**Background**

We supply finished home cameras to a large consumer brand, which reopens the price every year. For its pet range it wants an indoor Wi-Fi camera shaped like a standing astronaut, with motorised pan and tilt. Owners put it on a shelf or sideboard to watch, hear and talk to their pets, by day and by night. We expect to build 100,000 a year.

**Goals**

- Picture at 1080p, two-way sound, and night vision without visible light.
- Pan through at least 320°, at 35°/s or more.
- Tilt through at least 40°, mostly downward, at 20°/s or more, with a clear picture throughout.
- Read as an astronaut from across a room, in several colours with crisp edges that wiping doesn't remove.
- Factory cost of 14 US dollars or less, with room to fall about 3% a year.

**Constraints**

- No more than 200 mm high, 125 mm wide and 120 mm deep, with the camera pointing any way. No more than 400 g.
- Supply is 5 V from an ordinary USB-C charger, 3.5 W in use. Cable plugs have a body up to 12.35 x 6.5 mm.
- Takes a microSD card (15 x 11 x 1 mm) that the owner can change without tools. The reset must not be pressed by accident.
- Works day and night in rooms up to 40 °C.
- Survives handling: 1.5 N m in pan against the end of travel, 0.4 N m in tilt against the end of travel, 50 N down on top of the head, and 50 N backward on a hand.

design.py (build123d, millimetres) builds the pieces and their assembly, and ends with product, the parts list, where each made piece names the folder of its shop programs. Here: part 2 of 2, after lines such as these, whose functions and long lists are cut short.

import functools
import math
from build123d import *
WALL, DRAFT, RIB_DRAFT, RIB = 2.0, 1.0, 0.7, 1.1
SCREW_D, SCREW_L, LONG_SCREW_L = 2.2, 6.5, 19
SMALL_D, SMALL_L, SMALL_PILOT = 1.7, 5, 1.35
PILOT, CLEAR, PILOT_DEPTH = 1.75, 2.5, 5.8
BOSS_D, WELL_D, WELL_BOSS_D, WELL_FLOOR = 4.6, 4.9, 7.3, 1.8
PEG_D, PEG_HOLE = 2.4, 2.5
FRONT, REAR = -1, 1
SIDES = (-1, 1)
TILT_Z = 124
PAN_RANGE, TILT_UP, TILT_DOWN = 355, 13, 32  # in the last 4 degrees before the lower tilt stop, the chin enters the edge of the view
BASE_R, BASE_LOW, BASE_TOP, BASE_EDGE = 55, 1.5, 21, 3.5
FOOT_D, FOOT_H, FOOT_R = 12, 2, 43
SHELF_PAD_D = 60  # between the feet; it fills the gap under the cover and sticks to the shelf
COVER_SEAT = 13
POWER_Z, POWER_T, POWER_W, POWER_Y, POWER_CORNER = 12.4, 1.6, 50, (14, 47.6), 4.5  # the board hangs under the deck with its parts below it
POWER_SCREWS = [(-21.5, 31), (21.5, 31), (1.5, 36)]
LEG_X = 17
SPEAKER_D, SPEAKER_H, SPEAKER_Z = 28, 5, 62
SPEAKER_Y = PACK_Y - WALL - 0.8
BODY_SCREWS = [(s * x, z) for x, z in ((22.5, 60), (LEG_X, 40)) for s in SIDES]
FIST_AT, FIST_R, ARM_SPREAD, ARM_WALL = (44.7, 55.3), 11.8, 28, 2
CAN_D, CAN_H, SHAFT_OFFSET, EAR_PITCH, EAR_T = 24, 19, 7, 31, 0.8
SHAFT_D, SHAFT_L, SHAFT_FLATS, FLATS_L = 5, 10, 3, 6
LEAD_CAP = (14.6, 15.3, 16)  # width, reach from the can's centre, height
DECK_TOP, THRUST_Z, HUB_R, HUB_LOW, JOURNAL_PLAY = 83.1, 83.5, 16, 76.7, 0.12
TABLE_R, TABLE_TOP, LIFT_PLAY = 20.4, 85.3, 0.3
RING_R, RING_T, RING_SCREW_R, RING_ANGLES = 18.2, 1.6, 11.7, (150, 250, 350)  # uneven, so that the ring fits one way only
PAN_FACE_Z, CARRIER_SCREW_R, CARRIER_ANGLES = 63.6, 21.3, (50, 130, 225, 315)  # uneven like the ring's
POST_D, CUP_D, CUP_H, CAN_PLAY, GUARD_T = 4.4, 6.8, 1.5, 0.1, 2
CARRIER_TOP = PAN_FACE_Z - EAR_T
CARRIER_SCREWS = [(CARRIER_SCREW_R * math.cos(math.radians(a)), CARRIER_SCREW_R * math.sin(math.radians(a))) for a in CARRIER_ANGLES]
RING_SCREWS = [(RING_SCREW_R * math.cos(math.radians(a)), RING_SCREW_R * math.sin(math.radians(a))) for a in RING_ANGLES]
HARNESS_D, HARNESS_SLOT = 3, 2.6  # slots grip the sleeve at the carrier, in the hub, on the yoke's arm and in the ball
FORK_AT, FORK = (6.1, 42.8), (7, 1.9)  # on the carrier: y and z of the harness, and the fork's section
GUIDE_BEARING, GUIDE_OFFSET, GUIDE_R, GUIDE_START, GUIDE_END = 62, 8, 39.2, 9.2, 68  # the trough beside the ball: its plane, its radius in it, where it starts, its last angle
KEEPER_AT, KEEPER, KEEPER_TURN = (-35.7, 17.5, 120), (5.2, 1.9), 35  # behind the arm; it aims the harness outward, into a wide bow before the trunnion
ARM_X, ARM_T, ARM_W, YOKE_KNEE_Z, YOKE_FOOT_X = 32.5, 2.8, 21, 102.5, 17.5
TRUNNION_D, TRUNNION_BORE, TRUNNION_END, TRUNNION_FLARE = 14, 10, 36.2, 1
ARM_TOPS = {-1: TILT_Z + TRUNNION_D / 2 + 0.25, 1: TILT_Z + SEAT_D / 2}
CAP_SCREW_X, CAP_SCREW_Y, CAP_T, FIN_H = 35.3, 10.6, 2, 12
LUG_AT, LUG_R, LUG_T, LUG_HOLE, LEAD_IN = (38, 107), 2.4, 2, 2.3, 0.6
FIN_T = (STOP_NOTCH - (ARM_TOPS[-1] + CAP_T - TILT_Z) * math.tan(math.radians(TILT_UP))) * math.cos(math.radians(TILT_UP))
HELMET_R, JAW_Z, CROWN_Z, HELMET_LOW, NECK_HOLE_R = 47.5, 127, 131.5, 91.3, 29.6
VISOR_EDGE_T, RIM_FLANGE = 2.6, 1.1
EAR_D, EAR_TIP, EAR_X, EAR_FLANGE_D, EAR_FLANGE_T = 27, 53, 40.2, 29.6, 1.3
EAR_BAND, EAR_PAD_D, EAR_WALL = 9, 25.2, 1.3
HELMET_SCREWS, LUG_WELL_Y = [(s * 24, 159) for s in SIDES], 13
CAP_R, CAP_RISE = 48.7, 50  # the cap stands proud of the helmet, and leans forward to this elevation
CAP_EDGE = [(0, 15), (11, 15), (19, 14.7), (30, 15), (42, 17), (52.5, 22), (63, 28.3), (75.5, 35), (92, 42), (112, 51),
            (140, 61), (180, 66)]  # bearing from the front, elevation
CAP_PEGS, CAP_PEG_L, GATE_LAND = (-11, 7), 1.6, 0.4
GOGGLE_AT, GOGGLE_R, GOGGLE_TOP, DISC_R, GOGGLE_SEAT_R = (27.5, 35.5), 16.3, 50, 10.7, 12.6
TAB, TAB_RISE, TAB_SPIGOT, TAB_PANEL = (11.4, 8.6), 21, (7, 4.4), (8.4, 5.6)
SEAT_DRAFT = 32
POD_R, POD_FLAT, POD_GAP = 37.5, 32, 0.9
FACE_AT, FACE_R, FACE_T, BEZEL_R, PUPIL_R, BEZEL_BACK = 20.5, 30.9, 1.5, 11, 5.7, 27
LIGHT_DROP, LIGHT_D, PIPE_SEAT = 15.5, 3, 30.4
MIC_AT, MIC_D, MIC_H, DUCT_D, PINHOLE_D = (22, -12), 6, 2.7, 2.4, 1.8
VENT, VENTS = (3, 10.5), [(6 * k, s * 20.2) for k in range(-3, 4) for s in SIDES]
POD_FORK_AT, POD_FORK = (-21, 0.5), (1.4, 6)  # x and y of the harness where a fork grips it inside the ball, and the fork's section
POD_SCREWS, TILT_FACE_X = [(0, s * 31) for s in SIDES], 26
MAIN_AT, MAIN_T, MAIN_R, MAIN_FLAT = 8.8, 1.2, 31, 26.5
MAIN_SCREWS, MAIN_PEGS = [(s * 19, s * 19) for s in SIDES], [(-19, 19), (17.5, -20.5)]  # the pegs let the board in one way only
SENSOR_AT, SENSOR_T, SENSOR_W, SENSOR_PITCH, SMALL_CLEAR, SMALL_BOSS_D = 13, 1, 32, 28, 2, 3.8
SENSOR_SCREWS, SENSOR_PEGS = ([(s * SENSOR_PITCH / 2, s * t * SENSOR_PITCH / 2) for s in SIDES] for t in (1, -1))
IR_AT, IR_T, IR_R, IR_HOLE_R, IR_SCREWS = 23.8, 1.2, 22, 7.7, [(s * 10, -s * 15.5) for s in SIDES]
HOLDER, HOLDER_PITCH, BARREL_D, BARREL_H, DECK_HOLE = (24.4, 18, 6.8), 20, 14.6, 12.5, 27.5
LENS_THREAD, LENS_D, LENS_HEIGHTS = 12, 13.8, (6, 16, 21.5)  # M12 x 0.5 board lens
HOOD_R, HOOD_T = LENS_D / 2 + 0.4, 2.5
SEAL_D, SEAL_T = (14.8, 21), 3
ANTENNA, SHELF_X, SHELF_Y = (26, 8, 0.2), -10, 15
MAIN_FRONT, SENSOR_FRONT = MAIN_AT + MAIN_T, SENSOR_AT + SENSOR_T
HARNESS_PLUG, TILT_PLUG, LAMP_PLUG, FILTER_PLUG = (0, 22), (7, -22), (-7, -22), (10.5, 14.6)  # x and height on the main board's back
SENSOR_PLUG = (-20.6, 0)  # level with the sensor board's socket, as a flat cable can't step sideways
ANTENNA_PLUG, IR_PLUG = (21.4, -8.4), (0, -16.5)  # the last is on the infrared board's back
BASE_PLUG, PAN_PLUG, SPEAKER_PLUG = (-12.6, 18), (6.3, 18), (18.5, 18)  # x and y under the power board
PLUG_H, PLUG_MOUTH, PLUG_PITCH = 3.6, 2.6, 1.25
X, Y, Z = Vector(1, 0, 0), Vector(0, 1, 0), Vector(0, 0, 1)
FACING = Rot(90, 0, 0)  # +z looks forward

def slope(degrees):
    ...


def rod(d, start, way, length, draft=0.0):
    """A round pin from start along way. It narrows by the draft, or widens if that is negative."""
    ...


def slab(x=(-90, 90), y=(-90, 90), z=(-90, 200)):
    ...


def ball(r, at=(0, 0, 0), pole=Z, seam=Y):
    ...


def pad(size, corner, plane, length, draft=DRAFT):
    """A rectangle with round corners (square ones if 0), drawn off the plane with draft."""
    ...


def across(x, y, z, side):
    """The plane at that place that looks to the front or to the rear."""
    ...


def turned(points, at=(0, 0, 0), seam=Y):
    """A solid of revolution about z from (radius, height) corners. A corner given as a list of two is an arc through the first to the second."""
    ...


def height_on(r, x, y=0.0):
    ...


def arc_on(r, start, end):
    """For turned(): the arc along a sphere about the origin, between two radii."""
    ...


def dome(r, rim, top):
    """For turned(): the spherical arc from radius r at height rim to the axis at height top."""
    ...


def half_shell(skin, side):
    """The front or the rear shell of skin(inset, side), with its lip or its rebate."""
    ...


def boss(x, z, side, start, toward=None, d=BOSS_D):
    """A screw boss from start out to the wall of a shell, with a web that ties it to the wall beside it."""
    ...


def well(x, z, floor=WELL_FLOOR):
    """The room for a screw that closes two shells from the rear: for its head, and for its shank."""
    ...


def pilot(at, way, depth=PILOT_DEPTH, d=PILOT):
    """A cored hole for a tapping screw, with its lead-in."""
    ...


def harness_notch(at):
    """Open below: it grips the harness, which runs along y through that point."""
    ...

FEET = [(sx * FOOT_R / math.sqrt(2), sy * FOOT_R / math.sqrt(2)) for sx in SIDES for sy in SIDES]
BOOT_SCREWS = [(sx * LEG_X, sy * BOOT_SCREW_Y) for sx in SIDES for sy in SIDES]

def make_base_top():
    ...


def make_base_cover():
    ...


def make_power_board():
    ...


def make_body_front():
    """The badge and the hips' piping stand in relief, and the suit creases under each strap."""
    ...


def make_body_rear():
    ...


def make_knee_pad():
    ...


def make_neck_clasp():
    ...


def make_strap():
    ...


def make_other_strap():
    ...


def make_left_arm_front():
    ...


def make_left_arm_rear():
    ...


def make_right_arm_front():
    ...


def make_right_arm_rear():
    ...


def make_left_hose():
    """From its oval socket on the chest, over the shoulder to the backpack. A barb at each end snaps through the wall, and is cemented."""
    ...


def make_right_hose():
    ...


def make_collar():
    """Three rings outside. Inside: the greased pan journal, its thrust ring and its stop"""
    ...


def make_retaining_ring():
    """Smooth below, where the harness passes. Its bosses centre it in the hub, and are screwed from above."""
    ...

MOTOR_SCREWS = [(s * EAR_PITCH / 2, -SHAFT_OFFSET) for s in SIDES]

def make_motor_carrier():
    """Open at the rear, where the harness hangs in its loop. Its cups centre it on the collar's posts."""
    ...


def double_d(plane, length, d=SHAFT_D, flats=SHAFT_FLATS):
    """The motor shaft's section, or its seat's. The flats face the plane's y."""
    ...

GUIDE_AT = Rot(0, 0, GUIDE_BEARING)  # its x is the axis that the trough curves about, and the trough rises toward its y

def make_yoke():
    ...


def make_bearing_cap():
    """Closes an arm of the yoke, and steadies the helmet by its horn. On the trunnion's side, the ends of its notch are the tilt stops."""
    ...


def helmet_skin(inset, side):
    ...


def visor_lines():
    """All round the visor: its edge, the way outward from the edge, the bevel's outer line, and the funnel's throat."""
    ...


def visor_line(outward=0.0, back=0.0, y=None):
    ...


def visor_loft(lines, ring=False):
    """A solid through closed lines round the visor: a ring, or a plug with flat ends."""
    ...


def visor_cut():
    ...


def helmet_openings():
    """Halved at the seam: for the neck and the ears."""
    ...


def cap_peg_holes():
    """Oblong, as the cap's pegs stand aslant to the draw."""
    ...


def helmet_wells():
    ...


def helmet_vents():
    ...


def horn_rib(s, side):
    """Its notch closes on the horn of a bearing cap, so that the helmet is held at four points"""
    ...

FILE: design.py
def helmet_half(side):
    inside = helmet_skin(WALL / 4, side)
    with BuildPart() as part:
        add(half_shell(helmet_skin, side))
        add([slab(z=(0, HELMET_LOW)), *helmet_openings()], mode=Mode.SUBTRACT)
        # ribs with a slot for each ear's flange, and bosses for the screws
        ear = rod(EAR_FLANGE_D + 0.4, (EAR_X - 0.05, 0, TILT_Z), X, EAR_FLANGE_T + 0.1) + rod(EAR_D + 0.2, (EAR_X, 0, TILT_Z), X, 20)
        posts = [pad((10, RIB + 0.1), 0, across(EAR_X + 3.6, side * 10.5, TILT_Z + t * 5, side), 20, -RIB_DRAFT) - ear for t in SIDES]
        posts.append(boss(*LUG_AT, side, LUG_T / 2, (LUG_AT[0], LUG_AT[1] - JAW_Z)))
        x, z = HELMET_SCREWS[1]
        posts.append(boss(x, z, side, 0, (x, z - CROWN_Z), BOSS_D if side == FRONT else WELL_BOSS_D))
        posts = [post & inside for post in posts]
        add(posts + [post.mirror(Plane.YZ) for post in posts] + [horn_rib(s, side) & inside for s in SIDES])
    return part.part


def make_helmet_front():
    with BuildPart() as part:
        add(helmet_half(FRONT))
        # a seat for the black rim behind the bevel
        seat = visor_loft([visor_line(-1.5, VISOR_EDGE_T), visor_line(9, VISOR_EDGE_T), visor_line(9, y=-60), visor_line(-1.5, y=-60)], ring=True)
        add(seat & helmet_skin(WALL / 2, FRONT))
        pilots = [pilot((x, 0, z), -Y) for x, z in HELMET_SCREWS] + [pilot((s * LUG_AT[0], -LUG_T / 2, LUG_AT[1]), -Y) for s in SIDES]
        add([visor_cut(), *cap_peg_holes(), *pilots], mode=Mode.SUBTRACT)
    return part.part


def make_helmet_rear():
    with BuildPart() as part:
        add(helmet_half(REAR))
        for s in SIDES:
            add(boss(s * LUG_AT[0], LUG_AT[1], REAR, LUG_WELL_Y - 1.5, d=WELL_BOSS_D) & helmet_skin(WALL / 4, REAR))
        add(helmet_wells() + helmet_vents(), mode=Mode.SUBTRACT)
    return part.part


def throat_lines():
    """The funnel's inner end keeps an even gap to the ball, between these two lines."""
    _, out, _, throat = visor_lines()
    centre = Vector(0, 0, TILT_Z)
    return throat, [centre + (p + n * 1.1 + Y * 0.7 - centre).normalized() * (POD_R + POD_GAP) for p, n in zip(throat, out)]


def make_visor_rim():
    """The black funnel between helmet and ball. It goes in from behind, against its flange."""
    throat, behind = throat_lines()
    with BuildPart() as part:
        add(visor_loft([visor_line(-1.1, 0.6), visor_line(-0.2, 0.6), visor_line(-0.15, VISOR_EDGE_T), visor_line(RIM_FLANGE, VISOR_EDGE_T),
                        visor_line(RIM_FLANGE, VISOR_EDGE_T + 1.3), behind, throat], ring=True))
    return part.part


def ear_skin(inset):
    r, tip = EAR_PAD_D / 2 - inset, EAR_TIP - EAR_X - inset
    with BuildPart() as part:
        add(turned([(0, -inset), (r, -inset), (r - 0.25, tip - 1), dome(r - 0.25, tip - 1, tip)]))
        fillet(part.edges().filter_by(lambda edge: edge.is_closed).sort_by(Axis.Z)[-1], 2.4 - inset)
    return part.part


def make_ear_cap():
    """A band, and a rounded pad that stands out of it."""
    with BuildPart() as part:
        add(rod(EAR_D, (0, 0, 0), Z, EAR_BAND, DRAFT))
        fillet(part.edges().sort_by(Axis.Z)[-1], 0.6)
        add(ear_skin(0))
        Cylinder(EAR_FLANGE_D / 2, EAR_FLANGE_T, align=(Align.CENTER, Align.CENTER, Align.MIN))
        add(ear_skin(EAR_WALL), mode=Mode.SUBTRACT)
    return part.part


def looking(bearing, rise):
    """A frame at the crown's centre, whose z looks out at that bearing from the front and that elevation."""
    return Pos(0, 0, CROWN_Z) * Rot(0, 0, bearing) * Rot(90 - rise, 0, 0)


CAP_AT = looking(0, CAP_RISE)
GOGGLES = [looking(s * GOGGLE_AT[0], GOGGLE_AT[1]) for s in SIDES]
TAB_AT = looking(0, TAB_RISE)
CAP_BACK = (CAP_AT.inverse() * looking(0, 90) * Pos(0, 0, CAP_R)).position


def goggle_seat(play=0.0):
    return rod(2 * (GOGGLE_SEAT_R + play - 3 * slope(SEAT_DRAFT)), (0, 0, 44), Z, 6, -SEAT_DRAFT)


def tab_seat(play=0.0):
    return pad([v + 2 * play - 2 * slope(SEAT_DRAFT) for v in TAB_SPIGOT], 0, Plane.XY.offset(HELMET_R - 1), 4, -SEAT_DRAFT)


def cap_seats():
    return [CAP_AT.inverse() * at * goggle_seat(0.05) for at in GOGGLES] + [CAP_AT.inverse() * TAB_AT * tab_seat(0.05)]


def cap_cone():
    """From the crown's centre through the cap's edge."""
    rows = CAP_EDGE + [(-bearing, rise) for bearing, rise in CAP_EDGE[-2:0:-1]]
    ways = [(CAP_AT.inverse() * looking(*row) * Pos(0, 0, 1)).position for row in rows]
    far = Edge.make_spline([way * (52 / way.Z) for way in ways], periodic=True)
    return Solid.make_loft([Wire([far]).scale(0.25, about=(0, 0, 0)), Wire([far])], ruled=True)


def make_goggle_cap():
    """Carries the goggles and the tab, and ends just over the brow, clear of the lens's view."""
    with BuildPart() as part:
        add(ball(CAP_R, pole=X, seam=-Z) - ball(HELMET_R, pole=X, seam=-Z))
        add(cap_cone(), mode=Mode.INTERSECT)
        add(cap_seats(), mode=Mode.SUBTRACT)
        # it ends at the seam, so that the rear shell can come off, with a land for the gate
        split(bisect_by=Plane(origin=(0, 0, 0), x_dir=X, z_dir=CAP_BACK.cross(X)), keep=Keep.BOTTOM)
        split(bisect_by=Plane(origin=CAP_BACK - Y * GATE_LAND, z_dir=Y), keep=Keep.BOTTOM)
        add([rod(PEG_D, (0, y, height_on(HELMET_R, y) - CAP_PEG_L), Z, CAP_PEG_L + 0.6) for y in CAP_PEGS])
    return part.part


def make_goggle_ring():
    floor, seat_low = HELMET_R + 0.3, GOGGLE_SEAT_R - 0.5
    with BuildPart() as part:
        add(turned([(DISC_R - 1.5, height_on(HELMET_R + 0.1, DISC_R - 1.5)), arc_on(HELMET_R + 0.1, DISC_R - 1.5, seat_low),
                    (GOGGLE_SEAT_R, height_on(CAP_R, GOGGLE_SEAT_R)), arc_on(CAP_R, GOGGLE_SEAT_R, GOGGLE_R), (GOGGLE_R - 0.05, 46.9),
                    [(14.6, 49.1), (DISC_R + 0.8, GOGGLE_TOP)], (DISC_R + 0.08, GOGGLE_TOP - 0.5), (DISC_R + 0.04, floor), (DISC_R - 1.5, floor)]))
    return part.part


def make_goggle_disc():
    floor, rim = HELMET_R + 0.3, GOGGLE_TOP + 0.8
    with BuildPart() as part:
        add(turned([(0, floor), (DISC_R, floor), (DISC_R - 0.03, GOGGLE_TOP - 0.3), [(DISC_R - 0.35, rim - 0.4), (DISC_R - 1.1, rim)], dome(DISC_R - 1.1, rim, rim + 0.8)]))
        add(turned([(0, floor), (DISC_R - 1.4, floor), (DISC_R - 1.5, rim - 1.5), dome(DISC_R - 1.5, rim - 1.5, rim - 0.7)]), mode=Mode.SUBTRACT)
    return part.part


def make_forehead_tab():
    with BuildPart() as part:
        add(pad(TAB, 1.2, Plane.XY.offset(HELMET_R - 0.5), CAP_R + 1.6 - HELMET_R, 2))
        fillet(part.edges().group_by(Axis.Z)[-1], 0.5)
        add(pad(TAB_PANEL, 0.6, Plane.XY.offset(CAP_R + 0.85), 0.5, -30), mode=Mode.SUBTRACT)
        add(ball(CAP_R, pole=X, seam=-Z) - tab_seat(), mode=Mode.SUBTRACT)
        add(ball(HELMET_R + 0.1, pole=X, seam=-Z), mode=Mode.SUBTRACT)
    return part.part


# ================================================================ camera ball, about the tilt axis
@functools.cache
def pod_skin(inset, side):
    with BuildPart() as part:
        add(ball(POD_R - inset, pole=X, seam=Y * -side))
        for s in SIDES:
            split(bisect_by=Plane(origin=(s * (POD_FLAT - inset), 0, 0), z_dir=(s, side * slope(DRAFT), 0)), keep=Keep.BOTTOM)
        if side == FRONT:
            split(bisect_by=Plane(origin=(0, inset - FACE_AT, 0), z_dir=Y))
    return part.part


def pod_openings(side):
    """Halved at the seam: the trunnion's bore, with a flared mouth that stays clear of the harness, and the hole for the motor shaft.
    At the rear, two notches let the driver reach the motor's screws."""
    flare = rod(TRUNNION_BORE, (TRUNNION_FLARE - TRUNNION_END, 0, 0), -X, 20, -45)
    ways = [rod(TRUNNION_BORE, (-28, 0, 0), -X, 30) + flare, rod(SHAFT_D + 1, (28, 0, 0), X, 30)]
    for s in SIDES if side == REAR else ():
        at = Vector(-26, SHAFT_OFFSET, s * EAR_PITCH / 2)
        ways.append(rod(WELL_D, at, -X, 30) + pad((30, WELL_D), 0, across(at.X - 15, at.Y, at.Z, FRONT), 12, -DRAFT))
    return ways


def pod_half(side):
    with BuildPart() as part:
        add(half_shell(pod_skin, side))
        # the hollow trunnion, and a thrust shoulder at each side
        shoulder = ARM_X + 0.05 - (POD_FLAT - 0.9)
        pivots = [rod(TRUNNION_D, (0.9 - POD_FLAT, 0, 0), -X, TRUNNION_END - POD_FLAT + 0.9) + rod(TRUNNION_D + 3, (0.9 - POD_FLAT, 0, 0), -X, shoulder),
                  rod(SHAFT_D + 6, (POD_FLAT - 0.9, 0, 0), X, shoulder)]
        add([pivot & slab(y=(0, side * 20)) for pivot in pivots])
        for x, z in POD_SCREWS:
            add(boss(x, z, side, 0, (x, z), BOSS_D if side == FRONT else WELL_BOSS_D) & pod_skin(WALL / 4, side))
        add(pod_openings(side), mode=Mode.SUBTRACT)
    return part.part


def deck_openings():
    """For the lens holder, the infrared board's plug, and the microphone's sound."""
    start = across(0, 3 - FACE_AT, 0, FRONT)
    return [rod(DECK_HOLE, start.origin, -Y, 30) + pad((13, 13), 2, start.shift_origin(start.origin + Z * (IR_PLUG[1] + 2)), 30, 0),
            *(rod(DUCT_D, (MIC_AT[0], WALL / 4 - FACE_AT, MIC_AT[1]), Y * s, 9, -RIB_DRAFT) for s in SIDES)]


def make_pod_front():
    spigot = height_on(POD_R - FACE_T, FACE_AT) - 0.1
    with BuildPart() as part:
        add(pod_half(FRONT))
        # the spigot that centres the face, with a gap for its key
        add(rod(2 * spigot, (0, -FACE_AT, 0), -Y, 1.3, 38) - rod(2 * spigot - 4, (0, -FACE_AT, 0), -Y, 1.3) - slab((-1.1, 1.1), z=(0, 40)))
        # main board and sensor board each lie on four posts, two with screws and two with pegs
        for screwed, pegged, face, post, hole in ((MAIN_SCREWS, MAIN_PEGS, MAIN_FRONT, POST_D, CLEAR), (SENSOR_SCREWS, SENSOR_PEGS, SENSOR_FRONT, SMALL_BOSS_D, SMALL_CLEAR)):
            add([rod(post, (x, -face, z), -Y, FACE_AT - 1 - face, -RIB_DRAFT) for x, z in screwed])
            add([rod(hole + 1, (x, -face, z), -Y, FACE_AT - 1 - face, -RIB_DRAFT) + rod(hole - 0.1, (x, -face, z), Y, 1.4) + rod(hole - 0.1, (x, 1.4 - face, z), Y, 0.6, 35)
                 for x, z in pegged])
        add([rod(SMALL_BOSS_D, (x, -IR_AT, z), Y, IR_AT - FACE_AT + 0.5, -DRAFT) for x, z in IR_SCREWS])
        # a cup round the microphone, and a duct from it to the face
        deck, reach = Vector(MIC_AT[0], WALL - FACE_AT - 0.1, MIC_AT[1]), FACE_AT - WALL - MAIN_FRONT - 0.9
        add(rod(MIC_D + 2.9, deck, Y, reach, RIB_DRAFT))
        add(rod(MIC_D + 0.5, (MIC_AT[0], -MAIN_FRONT - MIC_H - 0.4, MIC_AT[1]), Y, MIC_H, -DRAFT), mode=Mode.SUBTRACT)
        add(rod(DUCT_D + 2.4, deck, -Y, 12, RIB_DRAFT) & ball(POD_R - FACE_T - 0.1, pole=X))
        add([pilot((x, -MAIN_FRONT, z), -Y, 8) for x, z in MAIN_SCREWS] + [pilot((x, -IR_AT, z), Y, 4.4, SMALL_PILOT) for x, z in IR_SCREWS]
            + [pilot((x, -SENSOR_FRONT, z), -Y, 4.8, SMALL_PILOT) for x, z in SENSOR_SCREWS] + [pilot((x, 0, z), -Y) for x, z in POD_SCREWS] + deck_openings(), mode=Mode.SUBTRACT)
    return part.part


def tilt_pilots():
    return [rod(PILOT, (TILT_FACE_X - 0.5, SHAFT_OFFSET, s * EAR_PITCH / 2), X, 40) for s in SIDES]


def pod_wells():
    return [well(x, z) for x, z in POD_SCREWS]


def pod_vents():
    return [pad(VENT, 1.4, across(x, 14, z, REAR), 30, -0.5) for x, z in VENTS]


def pod_fork():
    """Open toward the front, and deep enough for the harness to lie aslant. It keeps the tilt's twist off the plug; a web ties it to the side wall."""
    x, y = POD_FORK_AT
    post = pad(POD_FORK, 0, across(x, y - 2, 0, REAR), 40, -0.5)
    web = pad((POD_FLAT + x, RIB), 0, across((x - POD_FLAT) / 2, TRUNNION_D / 2, 0, REAR), 30, -0.5)
    return post + web - Pos(x, y + 1, 0) * Rot(-90, 0, 0) * Rot(0, 0, 90) * harness_notch((0, 0, 0))


def make_pod_rear():
    inside = pod_skin(WALL / 4, REAR)
    with BuildPart() as part:
        add(pod_half(REAR))
        # the fin that meets the tilt stops
        add(slab((0.5 - POD_FLAT, -POD_FLAT - 2), (0, FIN_T), (TRUNNION_BORE / 2 + 1, FIN_H)))
        # seats for the motor's ears, a cradle for its can, and a shelf for the antenna
        for s in SIDES:
            plane = Plane(origin=(TILT_FACE_X + 4, SHAFT_OFFSET - BOSS_D / 2, s * EAR_PITCH / 2), x_dir=X, z_dir=Y)
            add(pad((7.95, BOSS_D - 0.3), 0, plane, 30, -RIB_DRAFT) & inside)
        cradle = pad((RIB, 20), 0, across(TILT_FACE_X - CAN_H + 1.2, SHAFT_OFFSET + 7, 0, REAR), 30, -RIB_DRAFT)
        add(cradle & inside - rod(CAN_D + 0.3, (0, SHAFT_OFFSET, 0), X, 20))
        add(pad((RIB, ANTENNA[0] + 2), 0, across(SHELF_X, SHELF_Y, 0, REAR), 30, -RIB_DRAFT) & inside)
        add(pod_fork() & inside)
        add(pod_wells() + tilt_pilots(), mode=Mode.SUBTRACT)
        # air passes the boards from the lower row of vents to the upper
        add(pod_vents(), mode=Mode.SUBTRACT)
    return part.part


def face_holes():
    return [rod(2 * BEZEL_R + 0.1, (0, 0, 25), Z, 30), rod(LIGHT_D + 0.1, (0, -LIGHT_DROP, 25), Z, 30), rod(PINHOLE_D, (*MIC_AT, 22), Z, 30)]


def make_black_face():
    """Black to the eye and clear to infrared; z looks forward."""
    with BuildPart() as part:
        add(ball(POD_R, pole=X, seam=-Z) - ball(POD_R - FACE_T, pole=X, seam=-Z))
        add(rod(2 * FACE_R, (0, 0, FACE_AT), Z, 20), mode=Mode.INTERSECT)
        inside = ball(POD_R - FACE_T / 2, pole=X, seam=-Z)
        add(rod(LIGHT_D + 2.2, (0, -LIGHT_DROP, PIPE_SEAT), Z, 6, -DRAFT) & inside)
        add(pad((2, 2.6), 0, Plane(origin=(0, 28.8, FACE_AT)), 6, -RIB_DRAFT) & inside)
        add(face_holes(), mode=Mode.SUBTRACT)
    return part.part


def make_lens_bezel():
    """Concentric rings round the lens, nowhere proud of the ball; behind them a flange for the face and a hood that presses the light seal."""
    inner = POD_R - FACE_T
    with BuildPart() as part:
        add(turned([(HOOD_R + 0.1, BEZEL_BACK), (HOOD_R + HOOD_T, BEZEL_BACK), (HOOD_R + HOOD_T + 0.1, 32.6), (BEZEL_R + 1.2, 32.6), (BEZEL_R + 1.2, height_on(inner, BEZEL_R + 1.2)),
                    arc_on(inner, BEZEL_R + 1.2, BEZEL_R), (BEZEL_R, 35.75), [(10.2, 36.05), (9.2, 35.95)], (8.6, 35.4), [(8, 35.65), (HOOD_R, 35.5)]]))
    return part.part


def make_light_pipe():
    """Carries the status light to the face."""
    with BuildPart() as part:
        add(turned([(0, 27), (LIGHT_D / 2 - 0.1, 27), (LIGHT_D / 2, PIPE_SEAT - 1.1), (LIGHT_D / 2 + 0.9, PIPE_SEAT - 1.1), (LIGHT_D / 2 + 0.9, PIPE_SEAT),
                    (LIGHT_D / 2, PIPE_SEAT), (LIGHT_D / 2 - 0.04, 33.2), dome(LIGHT_D / 2 - 0.04, 33.2, 33.9)]))
    return part.part


def make_light_seal():
    with BuildPart() as part:
        with BuildSketch():
            Circle(SEAL_D[1] / 2)
            Circle(SEAL_D[0] / 2, mode=Mode.SUBTRACT)
        extrude(amount=SEAL_T)
    return part.part


HOLDER_SCREWS = [(s * HOLDER_PITCH / 2, 0) for s in SIDES]


def make_main_board():
    with BuildPart() as part:
        with BuildSketch():
            Circle(MAIN_R)
            Rectangle(2 * MAIN_FLAT, 2 * MAIN_FLAT, mode=Mode.INTERSECT)
            with Locations(*MAIN_SCREWS, *MAIN_PEGS):
                Circle(CLEAR / 2, mode=Mode.SUBTRACT)
        extrude(amount=MAIN_T)
    return part.part


def make_infrared_board():
    with BuildPart() as part:
        with BuildSketch():
            Circle(IR_R)
            Circle(IR_HOLE_R, mode=Mode.SUBTRACT)
            with Locations(*IR_SCREWS):
                Circle(SMALL_CLEAR / 2, mode=Mode.SUBTRACT)
        extrude(amount=IR_T)
    return part.part


# ================================================================ bought parts
def make_stepper_case():
    """Its face is z = 0, with the shaft at the origin and the can toward -y."""
    with BuildPart() as part:
        with BuildSketch():
            with Locations((0, -SHAFT_OFFSET)):
                Circle(CAN_D / 2)
        extrude(amount=-CAN_H)
        with BuildSketch():
            with Locations((0, -SHAFT_OFFSET)):
                SlotCenterToCenter(EAR_PITCH, 6)
            with Locations(*MOTOR_SCREWS):
                Circle(1.3, mode=Mode.SUBTRACT)
        extrude(amount=-EAR_T)
        add(slab((-LEAD_CAP[0] / 2, LEAD_CAP[0] / 2), (-SHAFT_OFFSET, -SHAFT_OFFSET - LEAD_CAP[1]), (-1, -1 - LEAD_CAP[2])))
        add(rod(9, (0, 0, 0), Z, 1.5))
        add(rod(SHAFT_D + 0.1, (0, 0, -3), Z, 5), mode=Mode.SUBTRACT)
    return part.part


def make_stepper_shaft():
    with BuildPart() as part:
        add(rod(SHAFT_D, (0, 0, -3), Z, 3 + SHAFT_L - FLATS_L))
        add(double_d(Plane.XY.offset(SHAFT_L - FLATS_L), FLATS_L))
    return part.part


def make_sensor_board():
    """The sensor is on its front, and the socket for its flat cable on its back."""
    with BuildPart() as part:
        with BuildSketch():
            RectangleRounded(SENSOR_W, SENSOR_W, 1.5)
            with Locations(*SENSOR_SCREWS, *SENSOR_PEGS, *HOLDER_SCREWS):
                Circle(SMALL_CLEAR / 2, mode=Mode.SUBTRACT)
        extrude(amount=SENSOR_T)
        add([slab((-3.3, 3.3), (-2.3, 2.3), (SENSOR_T, SENSOR_T + 0.7)), slab((-SENSOR_W / 2, 4 - SENSOR_W / 2), (-10.5, 10.5), (-1.9, 0))])
    return part.part


def make_lens_holder():
    """With the solenoid IR-cut filter in its base, over a recess for the sensor."""
    with BuildPart() as part:
        with BuildSketch():
            RectangleRounded(*HOLDER[:2], 5)
        extrude(amount=HOLDER[2])
        add(rod(BARREL_D, (0, 0, 0), Z, BARREL_H))
        add([slab((-6.5, 6.5), (-6.5, 6.5), (0, 3)), rod(8, (0, 0, 0), Z, 8), rod(LENS_THREAD + 0.05, (0, 0, 5), Z, 10)], mode=Mode.SUBTRACT)
        add([rod(SMALL_PILOT, (x, y, 0), Z, 5) for x, y in HOLDER_SCREWS], mode=Mode.SUBTRACT)
    return part.part


def make_lens():
    low, head, top = LENS_HEIGHTS
    with BuildPart() as part:
        add(turned([(0, low), (LENS_THREAD / 2, low), (LENS_THREAD / 2, head), (LENS_D / 2, head), (LENS_D / 2, top), (PUPIL_R, top), (3.2, top - 1.2), dome(3.2, top - 1.2, top - 0.3)]))
    return part.part


def make_microphone():
    with BuildPart() as part:
        add(rod(MIC_D, (0, 0, 0), Z, MIC_H))
        fillet(part.edges().sort_by(Axis.Z)[-1], 0.4)
    return part.part


def make_speaker():
    """Its rim is z = 0, with the magnet behind it."""
    r = SPEAKER_D / 2
    with BuildPart() as part:
        add(turned([(0, 0.8), (r - 2, 0.5), (r - 2, 0), (r, 0), (r, 2.2), (r - 2, 2.2), (7.5, 3.2), (7.5, SPEAKER_H), (0, SPEAKER_H)]))
    return part.part


def make_antenna():
    with BuildPart() as part:
        Box(*ANTENNA, align=(Align.CENTER, Align.MIN, Align.MIN))
    return part.part


def make_shelf_pad():
    with BuildPart() as part:
        add(rod(SHELF_PAD_D, (0, 0, 0), -Z, BASE_LOW))
    return part.part


def make_foot():
    with BuildPart() as part:
        add(rod(FOOT_D, (0, 0, 0), -Z, FOOT_H, 25.5))
    return part.part


def tapping_screw(d, length):
    head, high = 0.95 * d, 0.83 * d
    with BuildPart() as part:
        add(turned([(0, -length), (0.09 * d, -length), (d / 2, 0.8 * d - length), (d / 2, 0), (head, 0), (head, 0.48 * d), (0.64 * d, high), (0, high)]))
        with BuildSketch(Plane.XY.offset(high)):
            Rectangle(d, d / 4)
            Rectangle(d / 4, d)
        extrude(amount=-d / 2, mode=Mode.SUBTRACT)
    return part.part


def make_screw():
    return tapping_screw(SCREW_D, SCREW_L)


def make_long_screw():
    return tapping_screw(SCREW_D, LONG_SCREW_L)


def make_small_screw():
    return tapping_screw(SMALL_D, SMALL_L)


# ================================================================ assembly
POD_AT = Pos(0, 0, TILT_Z)
PAN_MOTOR_AT = Pos(0, 0, PAN_FACE_Z)
TILT_MOTOR_AT = Location(Plane(origin=(TILT_FACE_X, 0, TILT_Z), x_dir=Z, z_dir=X))
HEAD_DOWN, HEAD_REAR, HEAD_LEFT = Rot(180, 0, 0), Rot(-90, 0, 0), Rot(0, -90, 0)


def forward(distance, x=0.0, up=0.0):
    """In the ball, looking along the lens."""
    return Pos(x, -distance, TILT_Z + up) * FACING


def on_guide(angle):
    return tuple((GUIDE_AT * Pos(GUIDE_OFFSET, GUIDE_R * math.sin(math.radians(angle)), TILT_Z - GUIDE_R * math.cos(math.radians(angle)))).position)


def cable(d, finish, places, first, last):
    """One cable through (body, point) places. first, last: the way it runs at that end."""
    return {"d": d, "finish": finish, "through": [[body, list(p), list(way)] for (body, p), way in zip(places, headings(places, first, last))]}


def headings(places, first, last):
    points = [Vector(p) for _, p in places]
    return [first, *(((b - a).normalized() + (c - b).normalized()).normalized() for a, b, c in zip(points, points[1:], points[2:])), last]


def lead(d, colours, places, first, last):
    """A bundle of wires through (body, point) places. first, last: the way it runs at that end, and the step from one terminal to the next."""
    points, count = [Vector(p) for _, p in places], len(colours)
    ways, sides = headings(places, first[0], last[0]), [first[0].cross(Z)]
    for way in ways[1:]:
        sides.append((sides[-1] - way * sides[-1].dot(way)).normalized())
    r, wires = d / 2 / math.sin(math.pi / count), []
    for k, colour in enumerate(colours):
        line = [p + side.rotate(Axis((0, 0, 0), way), 360 * k / count) * r for p, way, side in zip(points, ways, sides)]
        line[0], line[-1] = (p + step * (k - (count - 1) / 2) for p, step in ((points[0], first[1]), (points[-1], last[1])))
        wires.append({"d": d, "finish": f"{colour} plastic", "through": [[body, list(p), list(way)] for (body, _), p, way in zip(places, line, ways)]})
    return wires


def on(body, *points):
    return [(body, p) for p in points]


def back_plug(at, height=PLUG_H):
    return at[0], height - MAIN_AT, TILT_Z + at[1]


def base_plug(at):
    return at[0], at[1] - PLUG_MOUTH, POWER_Z - 1.7


def copies(name, count):
    return [f"{name}-{k + 1}" for k in range(count)]


def put(what, way=None, travel=30):
    step = {"put": what if isinstance(what, list) else [what]}
    return step if way is None else {**step, "from": list(way), "travel": travel}


def moulded(name, material, finish):
    return {name: {"folder": name.lower().replace(" ", "_"), "material": material, "finish": finish}}


if __name__ == "__main__":
    screw, long_screw, small_screw, foot = make_screw(), make_long_screw(), make_small_screw(), make_foot()
    case, shaft, strap, other_strap = make_stepper_case(), make_stepper_shaft(), make_strap(), make_other_strap()
    knee, ear, ring, disc, cap = make_knee_pad(), make_ear_cap(), make_goggle_ring(), make_goggle_disc(), make_bearing_cap()
    assembly = Compound(children=[
        Location() * make_base_top(),  # Base top-1
        Location() * make_base_cover(),  # Base cover-1
        Pos(0, 0, POWER_Z) * make_power_board(),  # Power board-1
        *[Pos(x, y, FOOT_H) * foot for x, y in FEET],  # Foot
        Pos(0, 0, BASE_LOW) * make_shelf_pad(),  # Shelf pad-1
        Location() * make_body_front(),  # Body front-1
        Location() * make_body_rear(),  # Body rear-1
        Location() * make_left_arm_front(),  # Left arm front-1
        Location() * make_left_arm_rear(),  # Left arm rear-1
        Location() * make_right_arm_front(),  # Right arm front-1
        Location() * make_right_arm_rear(),  # Right arm rear-1
        *[Rot(0, 0, turn) * strap for turn in (0, 180)],  # Strap
        *[Rot(0, 0, turn) * other_strap for turn in (0, 180)],  # Other strap
        *[Pos(s * LEG_X, 0, 0) * knee for s in SIDES],  # Knee pad
        Location() * make_neck_clasp(),  # Neck clasp-1
        Location() * make_left_hose(),  # Left hose-1
        Location() * make_right_hose(),  # Right hose-1
        Pos(0, SPEAKER_Y, SPEAKER_Z) * FACING * make_speaker(),  # Speaker-1
        Location() * make_collar(),  # Collar-1

        Location() * make_motor_carrier(),  # Motor carrier-1
        PAN_MOTOR_AT * case,  # Stepper case-1
        PAN_MOTOR_AT * shaft,  # Stepper shaft-1
        Location() * make_yoke(),  # Yoke-1
        Pos(0, 0, HUB_LOW - RING_T) * make_retaining_ring(),  # Retaining ring-1
        *[Pos(s * CAP_SCREW_X, 0, ARM_TOPS[s]) * Rot(0, 0, 90 - 90 * s) * cap for s in SIDES],  # Bearing cap
        Location() * make_helmet_front(),  # Helmet front-1
        Location() * make_helmet_rear(),  # Helmet rear-1
        Location() * make_visor_rim(),  # Visor rim-1
        *[Pos(s * EAR_X, 0, TILT_Z) * Rot(0, 90 * s, 0) * ear for s in SIDES],  # Ear cap
        CAP_AT * make_goggle_cap(),  # Goggle cap-1
        *[at * ring for at in GOGGLES],  # Goggle ring
        *[at * disc for at in GOGGLES],  # Goggle disc
        TAB_AT * make_forehead_tab(),  # Forehead tab-1
        POD_AT * make_pod_front(),  # Pod front-1
        POD_AT * make_pod_rear(),  # Pod rear-1
        forward(0) * make_black_face(),  # Black face-1
        forward(0) * make_lens_bezel(),  # Lens bezel-1
        forward(0, up=-LIGHT_DROP) * make_light_pipe(),  # Light pipe-1
        forward(IR_AT + IR_T) * make_light_seal(),  # Light seal-1
        forward(IR_AT) * make_infrared_board(),  # Infrared board-1
        forward(MAIN_AT) * make_main_board(),  # Main board-1
        forward(SENSOR_AT) * make_sensor_board(),  # Sensor board-1
        forward(SENSOR_FRONT) * make_lens_holder(),  # Lens holder-1
        forward(SENSOR_FRONT) * make_lens(),  # Lens-1
        forward(MAIN_FRONT, *MIC_AT) * make_microphone(),  # Microphone-1
        TILT_MOTOR_AT * case,  # Stepper case-2
        TILT_MOTOR_AT * shaft,  # Stepper shaft-2
        Pos(SHELF_X - RIB / 2, SHELF_Y, TILT_Z) * Rot(0, 0, RIB_DRAFT) * HEAD_LEFT * Pos(0, 0.5, 0) * make_antenna(),  # Antenna-1
        *[Pos(x, y, COVER_SEAT - WELL_FLOOR) * HEAD_DOWN * screw for x, y in FEET],  # Cover screw
        *[Pos(x, y, POWER_Z) * HEAD_DOWN * screw for x, y in POWER_SCREWS],  # Power board screw
        *[Pos(x, y, BASE_TOP - WALL) * HEAD_DOWN * screw for x, y in BOOT_SCREWS],  # Boot screw
        *[Pos(x, WELL_FLOOR, z) * HEAD_REAR * screw for x, z in BODY_SCREWS],  # Body screw
        *[Pos(x, y, CARRIER_TOP - WELL_FLOOR) * HEAD_DOWN * screw for x, y in CARRIER_SCREWS],  # Carrier screw
        *[Pos(x, y, PAN_FACE_Z) * screw for x, y in MOTOR_SCREWS],  # Pan motor screw
        *[Pos(x, y, TABLE_TOP) * screw for x, y in RING_SCREWS],  # Ring screw
        *[Pos(s * CAP_SCREW_X, t * CAP_SCREW_Y, ARM_TOPS[s] + CAP_T) * screw for s in SIDES for t in SIDES],  # Cap screw
        *[Pos(x, WELL_FLOOR, z) * HEAD_REAR * screw for x, z in HELMET_SCREWS],  # Helmet screw
        *[Pos(s * LUG_AT[0], LUG_WELL_Y, LUG_AT[1]) * HEAD_REAR * long_screw for s in SIDES],  # Yoke screw
        *[Pos(x, WELL_FLOOR, TILT_Z + z) * HEAD_REAR * screw for x, z in POD_SCREWS],  # Pod screw
        *[Pos(TILT_FACE_X - EAR_T, SHAFT_OFFSET, TILT_Z + s * EAR_PITCH / 2) * HEAD_LEFT * screw for s in SIDES],  # Tilt motor screw
        *[Pos(x, -MAIN_AT, TILT_Z + z) * HEAD_REAR * screw for x, z in MAIN_SCREWS],  # Main board screw
        *[Pos(x, -SENSOR_AT, TILT_Z + z) * HEAD_REAR * small_screw for x, z in SENSOR_SCREWS],  # Sensor screw
        *[Pos(x, -SENSOR_AT, TILT_Z + z) * HEAD_REAR * small_screw for x, z in HOLDER_SCREWS],  # Holder screw
        *[forward(IR_AT + IR_T, x, z) * small_screw for x, z in IR_SCREWS],  # Infrared board screw
    ])

    WHITE, GREY, BLUE, BLACK = "#f0eeea plastic", "#9b9ca1 plastic", "#86c3d8 plastic", "#101113 plastic"
    SCREWS = {"Cover screw": FEET, "Power board screw": POWER_SCREWS, "Boot screw": BOOT_SCREWS, "Body screw": BODY_SCREWS, "Carrier screw": CARRIER_SCREWS,
              "Pan motor screw": MOTOR_SCREWS, "Ring screw": RING_SCREWS, "Cap screw": SIDES * 2, "Helmet screw": HELMET_SCREWS, "Pod screw": POD_SCREWS,
              "Tilt motor screw": MOTOR_SCREWS, "Main board screw": MAIN_SCREWS, "Yoke screw": SIDES, "Sensor screw": SENSOR_SCREWS, "Holder screw": HOLDER_SCREWS,
              "Infrared board screw": IR_SCREWS}
    SIZES = {"Yoke screw": (SCREW_D, LONG_SCREW_L), **dict.fromkeys(("Sensor screw", "Holder screw", "Infrared board screw"), (SMALL_D, SMALL_L))}
    screws = lambda *names: [copy for name in names for copy in copies(name, len(SCREWS[name]))]
    outward = lambda at: (at * Pos(0, 0, 1)).position - at.position
    ROW, COLUMN = X * PLUG_PITCH, Z * PLUG_PITCH
    PAIR, COILS = ["red", "black"], ["red", "orange", "yellow", "white", "blue"]
    STEPPER = "24BYJ48 geared stepper motor 5 V 1 W, 64:1"  # one part for both axes: its red common wire is pin 1 of its plug
    product = {
        "name": "Astronaut pan-tilt pet camera",
        "yearly": 100000,
        "pieces": {
            **{k: v for name in ("Base top", "Base cover", "Body front", "Body rear", "Left arm front", "Left arm rear", "Right arm front", "Right arm rear",
                                 "Motor carrier", "Helmet front", "Helmet rear") for k, v in moulded(name, "ABS", WHITE).items()},
            **{k: v for name in ("Strap", "Other strap", "Knee pad", "Neck clasp", "Ear cap", "Goggle ring") for k, v in moulded(name, "ABS", BLUE).items()},
            **{k: v for name in ("Visor rim", "Pod rear", "Lens bezel") for k, v in moulded(name, "ABS", BLACK).items()},
            **moulded("Pod front", "PC-ABS", BLACK),  # its bosses carry the ball's three warm boards
            **{k: v for name in ("Yoke", "Bearing cap", "Retaining ring") for k, v in moulded(name, "acetal (POM)", "#2a2a2c plastic").items()},
            **moulded("Collar", "ABS", GREY), **moulded("Goggle cap", "ABS", GREY), **moulded("Left hose", "TPU", GREY), **moulded("Right hose", "TPU", GREY),
            **moulded("Goggle disc", "ABS", "#f2d230 plastic"), **moulded("Forehead tab", "ABS", "#c5d6b4 plastic"),
            **moulded("Black face", "PC", "#050608 plastic"), **moulded("Light pipe", "PC", "#1fa0a8 plastic"),
            "Light seal": {"folder": "light_seal", "material": "foam", "finish": "black foam"},
            "Main board": {"folder": "main_board", "material": "FR4", "finish": "black"},
            "Infrared board": {"folder": "infrared_board", "material": "FR4", "finish": "black"},
            "Power board": {"folder": "power_board", "material": "FR4", "finish": "green"},
            "Stepper case": {"bought": STEPPER, "material": "steel", "finish": "zinc steel", "grams": 25},
            "Stepper shaft": {"bought": STEPPER, "material": "brass", "finish": "brass", "grams": 1.8},
            "Sensor board": {"bought": "SC2336 1080p image sensor module 32 x 32, 3.3 V 0.2 W, two MIPI lanes on a 15-way flat cable (Raspberry Pi camera pinout)",
                             "material": "FR4", "finish": "black plastic", "grams": 2.6},
            "Lens holder": {"bought": "M12 lens holder with solenoid IR-cut filter, 20 mm pitch", "material": "PC", "finish": "black plastic", "grams": 3.5,
                            "threads": [{"male": False, "d": LENS_THREAD, "pitch": 0.5, "from": [0, 0, BARREL_H], "to": [0, 0, 5]}]},
            "Lens": {"bought": "M12 board lens 3.6 mm f/2.0", "material": "glass", "finish": "#0a1220 plastic", "grams": 4.5,
                     "threads": [{"male": True, "d": LENS_THREAD, "pitch": 0.5, "from": [0, 0, LENS_HEIGHTS[1]], "to": [0, 0, LENS_HEIGHTS[0]]}]},
            "Microphone": {"bought": "electret microphone capsule 6 x 2.7, surface mount", "material": "aluminium", "finish": "aluminium", "grams": 0.3},
            "Speaker": {"bought": "speaker 28 mm 8 ohm 1 W", "material": "steel", "finish": "zinc steel", "grams": 5},
            "Antenna": {"bought": "self-adhesive flexible WiFi antenna 26 x 8, 2.4 GHz, with U.FL lead", "material": "PET", "finish": "black plastic", "grams": 0.3},
            "Foot": {"bought": f"FOOT {FOOT_D}x{FOOT_H}"},
            "Shelf pad": {"bought": f"washable self-adhesive polyurethane gel pad {SHELF_PAD_D} x {BASE_LOW}, with liner", "material": "TPU", "finish": "grey plastic", "grams": 4.5},
            **{name: {"bought": "TAPPING {}x{}".format(*SIZES.get(name, (SCREW_D, SCREW_L)))} for name in SCREWS},
        },
        "bodies": {
            "body": ["Base top-1"],
            "head": ["Yoke-1", "Retaining ring-1", *copies("Stepper shaft", 2), *copies("Bearing cap", 2), "Helmet front-1", "Helmet rear-1", "Visor rim-1",
                     *copies("Ear cap", 2), "Goggle cap-1", *copies("Goggle ring", 2), *copies("Goggle disc", 2), "Forehead tab-1",
                     *screws("Ring screw", "Cap screw", "Helmet screw", "Yoke screw")],
            "pod": ["Pod front-1", "Pod rear-1", "Black face-1", "Lens bezel-1", "Light pipe-1", "Light seal-1", "Infrared board-1", "Main board-1",
                    "Sensor board-1", "Lens holder-1", "Lens-1", "Microphone-1", "Stepper case-2", "Antenna-1",
                    *screws("Pod screw", "Tilt motor screw", "Main board screw", "Sensor screw", "Holder screw", "Infrared board screw")],
        },
        "joins": [
            # Feet, shelf pad, light seal and antenna are self-adhesive; the rigid pieces, the hoses and the speaker are cemented.
            *[[foot_copy, "Base cover-1", "glue"] for foot_copy in copies("Foot", 4)], ["Shelf pad-1", "Base cover-1", "glue"],
            *[[trim, "Body front-1", "glue"] for trim in ("Strap-1", "Other strap-1", "Knee pad-1", "Knee pad-2", "Neck clasp-1")],
            *[[trim, "Body rear-1", "glue"] for trim in ("Strap-2", "Other strap-2", "Speaker-1")],
            *[[f"{hand} arm front-1", f"{hand} arm rear-1", "glue"] for hand in ("Left", "Right")],
            *[[f"{hand} arm front-1", "Body front-1", "glue"] for hand in ("Left", "Right")],
            *[[f"{hand} hose-1", f"Body {half}-1", how] for hand in ("Left", "Right") for half in ("front", "rear") for how in ("snap", "glue")],
            ["Stepper shaft-1", "Yoke-1", "press"],  # the tilt shaft's flats are as tight, in a slot that its cap closes
            ["Visor rim-1", "Helmet front-1", "glue"], ["Goggle cap-1", "Helmet front-1", "glue"], ["Forehead tab-1", "Goggle cap-1", "glue"],
            *[[f"Goggle ring-{k}", "Goggle cap-1", "glue"] for k in (1, 2)], *[[f"Goggle disc-{k}", f"Goggle ring-{k}", "glue"] for k in (1, 2)],
            ["Black face-1", "Pod front-1", "glue"], ["Lens bezel-1", "Black face-1", "glue"],
            ["Light pipe-1", "Black face-1", "glue"], ["Light seal-1", "Infrared board-1", "glue"], ["Antenna-1", "Pod rear-1", "glue"],
            ["Microphone-1", "Main board-1", "solder"], ["Lens-1", "Lens holder-1", "glue"],  # the lens is locked once it is focused
        ],
        "joints": [
            {"name": "pan", "type": "hinge", "on": "body", "moves": "head", "at": [0, 0, THRUST_Z], "axis": [0, 0, 1], "range": [-PAN_RANGE / 2, PAN_RANGE / 2]},
            {"name": "tilt", "type": "hinge", "on": "head", "moves": "pod", "at": [0, 0, TILT_Z], "axis": [-1, 0, 0], "range": [-TILT_DOWN, TILT_UP]},
        ],
        "stops": [*[{"joint": "pan", "at": s * PAN_RANGE / 2, "between": ["Yoke-1", "Collar-1"]} for s in SIDES],
                  *[{"joint": "tilt", "at": end, "between": ["Pod rear-1", "Bearing cap-1"]} for end in (-TILT_DOWN, TILT_UP)]],
        "drives": [
            {"joint": "pan", "by": ["Stepper case-1", "Stepper shaft-1"], "rated": 0.03, "peak": 0.034, "speed": 40},
            {"joint": "tilt", "by": ["Stepper case-2", "Stepper shaft-2"], "rated": 0.03, "peak": 0.034, "speed": 25},
        ],
        "tools": [{"on": "Lens-1", "at": [0, -SENSOR_FRONT - LENS_HEIGHTS[2], TILT_Z], "payload_kg": 0}],
        # Rails: 5 V, 0.7 A in use and 1.5 A at the peak, from the USB-C socket through a 1.5 A resettable fuse on the power board,
        #   and up the harness on two wires and two 1 A contacts each way. The main board makes 3.3 V (0.8 A: WiFi, flash, sensor board, infrared LEDs),
        #   1.2 V (0.4 A: processor core), 1.8 V (0.15 A: its memory) and 3.0 V (30 mA: clock and sound). The card reader makes the card's 3.3 V.
        # Harness: 5 V and ground twice, a twisted USB pair to the card reader, the reset key, four pan coils, and a twisted pair for the speaker.
        # Pan and tilt steppers: 5 V, 0.2 A a phase at most, four channels each of the ULN2803G (0.5 A a channel), by five-wire leads.
        #   The tilt motor plugs into the main board; pan motor and speaker plug into the power board, which passes their wires on to the harness.
        # Speaker: PAM8302A bridge amplifier, 5 V, by two wires. IR-cut solenoid: DRV8837 bridge, 5 V pulses of 0.1 A, by two wires.
        # Infrared LEDs (3.3 V, 0.2 A) and status light: four wires to the infrared board. Day and night are told by the image sensor's exposure.
        # Image sensor: a 15-way flat cable. The microphone sits on the main board. No brakes, encoders or stop button: the plug cuts all power.
        "cables": [
            # Between the carrier's fork and the hub's cheeks the harness hangs in a free loop, long enough for half a turn round the shaft's socket each way.
            # Between the keeper and the ball's fork it bows freely through the trunnion, and takes the tilt as twist.
            cable(HARNESS_D, "black plastic",
                  on("body", base_plug(BASE_PLUG), (-10.5, 6, 9.5), (-6, -4, 7.6), (-8, -15, 7.6), (-17, -17, 7.6), (-22, -9, 9), (-19, -1.5, 15.5), (-LEG_X, 0, 24), (-14.5, -1, 32),
                     (-10, -2.5, 38.8), (-5, -2.5, 42.2), (-0.8, 1.5, FORK_AT[1]), (0, *FORK_AT), (0, 16, 44.8), (0, 24.5, 50.5), (0, 27, 58.5), (0.5, 20.5, 67))
                  + on("head", (1, 10.5, 72.8), (0.7, 8.7, 80), (-1.3, 9.8, 84.2), *(on_guide(angle) for angle in (16, 29, 42, 55, GUIDE_END)), (-31.7, 22.5, 115.3),
                       KEEPER_AT, (-38.5, 10.6, 122.2), (-37.4, 3.4, 123.2))
                  + on("pod", (-33, -0.8, 123.5), (-27, -1.8, 123.7), (*POD_FORK_AT, TILT_Z), (-13.5, 6.2, 127), (-6.5, 8.7, 134.3), (-1.3, 4, 143), back_plug(HARNESS_PLUG)), -Y, -Y),
            *lead(0.6, COILS, on("body", (0, -SHAFT_OFFSET - LEAD_CAP[1], 54), (3.5, -25.3, 53.5), (10.5, -22.3, 51.5), (14.5, -13, 46.5), (11.5, -5, 41.5), (11.5, -2, 35),
                                 (15.8, -0.5, 28), (16, -0.5, 18), (15, -7, 11), (8, -11, 9), (3, -3, 9), (5.8, 8, 10), base_plug(PAN_PLUG)), (-Y, ROW), (Y, -ROW)),
            *lead(0.6, PAIR, on("body", (0, SPEAKER_Y - 2.7, SPEAKER_Z - 9.5), (4.5, 29.5, 50.5), (9, 18, 46.5), (10.5, 6, 42), (11.5, 2.5, 35), (18, 1, 28), (18.5, 0.8, 18),
                                (22, -5, 11), (28, -4, 9), (26.5, 4, 9), (19.5, 9.5, 10.2), base_plug(SPEAKER_PLUG)), (-Y, X * 5), (Y, -ROW)),
            *lead(0.6, COILS, on("pod", (13, SHAFT_OFFSET + LEAD_CAP[1], TILT_Z), (13, 27, 118.5), (8, 24, 108), (-2, 18, 105), (-5, 10, 104), (1, 6.5, 103), (6.5, 1.5, 102),
                                 back_plug(TILT_PLUG)), (Y, COLUMN), (-Y, -ROW)),
            *lead(0.6, [*PAIR, "yellow", "green"], on("pod", (IR_PLUG[0], PLUG_H - IR_AT, TILT_Z + IR_PLUG[1]), (-1.5, -16.8, 105.8), (-5.5, -14, 99.5), (-7, -9.4, 95.7),
                                                      (-7.5, -3, 96.3), (-7.3, -0.6, 100), back_plug(LAMP_PLUG)), (Y, -ROW), (-Y, -ROW)),
            *lead(0.6, PAIR, on("pod", (HOLDER[0] / 2, -16.3, 127), (19, -15.8, 129), (25.5, -13.5, 133), (28.2, -9.4, 135.5), (24.5, -3.5, 138), (15, 0, 139.5), (11, -1.8, 138.8),
                                back_plug(FILTER_PLUG)), (X, COLUMN), (-Y, ROW)),
            cable(0.3, "white plastic", on("pod", (-SENSOR_W / 2, 0.9 - SENSOR_AT, TILT_Z), (-26, -11.9, TILT_Z), (-29, -9.8, TILT_Z), (-27.2, -7.9, TILT_Z + SENSOR_PLUG[1]),
                                           back_plug((SENSOR_PLUG[0] - 4.2, SENSOR_PLUG[1]), 0.9)), -X, X),
            cable(1.1, "grey plastic", on("pod", back_plug(ANTENNA_PLUG, 1.3), (19, -4.6, 112), (6, 0, 109), (-8, 5, 110), (-15.5, 13, 112), (-15.5, 18.5, 113.5),
                                          (SHELF_X - 1, SHELF_Y + 4, 114)), Y, X),
        ],
        "order": [
            {"group": "face", "steps": [put("Black face-1"), put("Lens bezel-1", Y), put("Light pipe-1", Y)]},
            {"group": "camera", "steps": [put("Sensor board-1"), put("Lens holder-1", -Y), put(screws("Holder screw"), Y), put("Lens-1", -Y)]},
            {"group": "main", "steps": [put("Main board-1"), put("Microphone-1", -Y)]},
            {"group": "tilt drive", "steps": [put("Pod rear-1"), put("Antenna-1", -Y, 40), put(["Stepper case-2", "Stepper shaft-2"], -Y, 40),
                                              put(screws("Tilt motor screw"), -X, 75)]},
            {"group": "pan drive", "steps": [put("Motor carrier-1"), put(["Stepper case-1", "Stepper shaft-1"], Z), put(screws("Pan motor screw"), Z)]},
            {"group": "turntable", "steps": [put("Collar-1"), put("Yoke-1", Z), put("Retaining ring-1", -Z), put(screws("Ring screw"), Z, 60), put("@pan drive", -Z),
                                             put(screws("Carrier screw"), -Z)]},
            # The harness is pressed into the ball's fork and laid in the trunnion. The ball is closed and tested by itself, with the harness's far plug free.
            {"group": "pod", "steps": [put("Pod front-1"), put("Infrared board-1", -Y), put(screws("Infrared board screw"), -Y), put("Light seal-1", -Y), put("@face", -Y),
                                       put("@camera", Y, 50), put(screws("Sensor screw"), Y), put("@main", Y), put(screws("Main board screw"), Y), put("@tilt drive", Y),
                                       put(screws("Pod screw"), Y, 40)]},
            # That plug drops through the turntable's window. The sleeve is laid in cheeks and trough before the ball is seated, then pressed into the keeper and the carrier's fork.
            {"group": "neck", "steps": [put("@turntable"), put("@pod", Z, 60), put(copies("Bearing cap", 2), Z, 40), put(screws("Cap screw"), Z, 40)]},
            *[{"group": f"{hand.lower()} arm", "steps": [put(f"{hand} arm rear-1"), put(f"{hand} arm front-1", -Y)]} for hand in ("Left", "Right")],
            {"group": "back", "steps": [put("Body rear-1"), put("Speaker-1", -Y, 50), put(["Strap-2", "Other strap-2"], Y, 50)]},
            {"group": "figure", "steps": [put("Body front-1"), put(["Strap-1", "Other strap-1", "Knee pad-1", "Knee pad-2", "Neck clasp-1"], -Y, 40), put("@neck", Y, 80),
                                          put("@left arm", Y, 60), put("@right arm", Y, 60), put("@back", Y, 60), put(screws("Body screw"), Y, 50)]},
            {"group": "helmet", "steps": [put("Helmet front-1"), put("Visor rim-1", Y, 60), put("Goggle cap-1", outward(CAP_AT)),
                                          *[put(f"Goggle {name}-{k + 1}", outward(at)) for name in ("ring", "disc") for k, at in enumerate(GOGGLES)],
                                          put("Forehead tab-1", outward(TAB_AT))]},
            # Harness, pan lead and speaker lead hang out of the boots, and are plugged in while the base is open.
            put("Base top-1"), put("@figure", Z), put(screws("Boot screw"), -Z), {"put": ["Power board-1"], "path": [[0, -3.5, 0], [0, 0, -30]]},
            put(screws("Power board screw"), -Z), put("Base cover-1", -Z), put(screws("Cover screw"), -Z), put(copies("Foot", 4), -Z), put("Shelf pad-1", -Z),
            put("@helmet", -Y, 80), put(copies("Ear cap", 2), Y, 60), put("Helmet rear-1", Y, 70), put(screws("Helmet screw", "Yoke screw"), Y, 50),
            # The soft hoses go in one end at a time, each along its own plug
            put("Left hose-1", X), put("Right hose-1", -X),
        ],
        "show": [{"move": {"pan": -55, "tilt": -25}, "seconds": 1.5}, {"move": {"pan": 0, "tilt": 12}, "seconds": 1.6},
                 {"move": {"pan": 60, "tilt": -15}, "seconds": 1.6}, {"move": {"pan": 0, "tilt": 0}, "seconds": 1.6}],
        "spec": {"size": [113, None, 180], "grams": 335, "volts": 5, "watts": 3.5,
                 # A hand twists the helmet against its stop, pushes the ball, leans on the head or presses an arm.
                 "loads": [{"joint": "pan", "newton_metres": 1.5}, {"joint": "tilt", "newton_metres": 0.4},
                           {"on": "Helmet rear-1", "newtons": 50, "way": [0, 0, -1], "at": [0, 2, CROWN_Z + HELMET_R]},
                           {"on": "Left arm front-1", "newtons": 50, "way": [0, 1, 0], "at": [FIST_AT[0], -FIST_R, FIST_AT[1]]}]},
    }
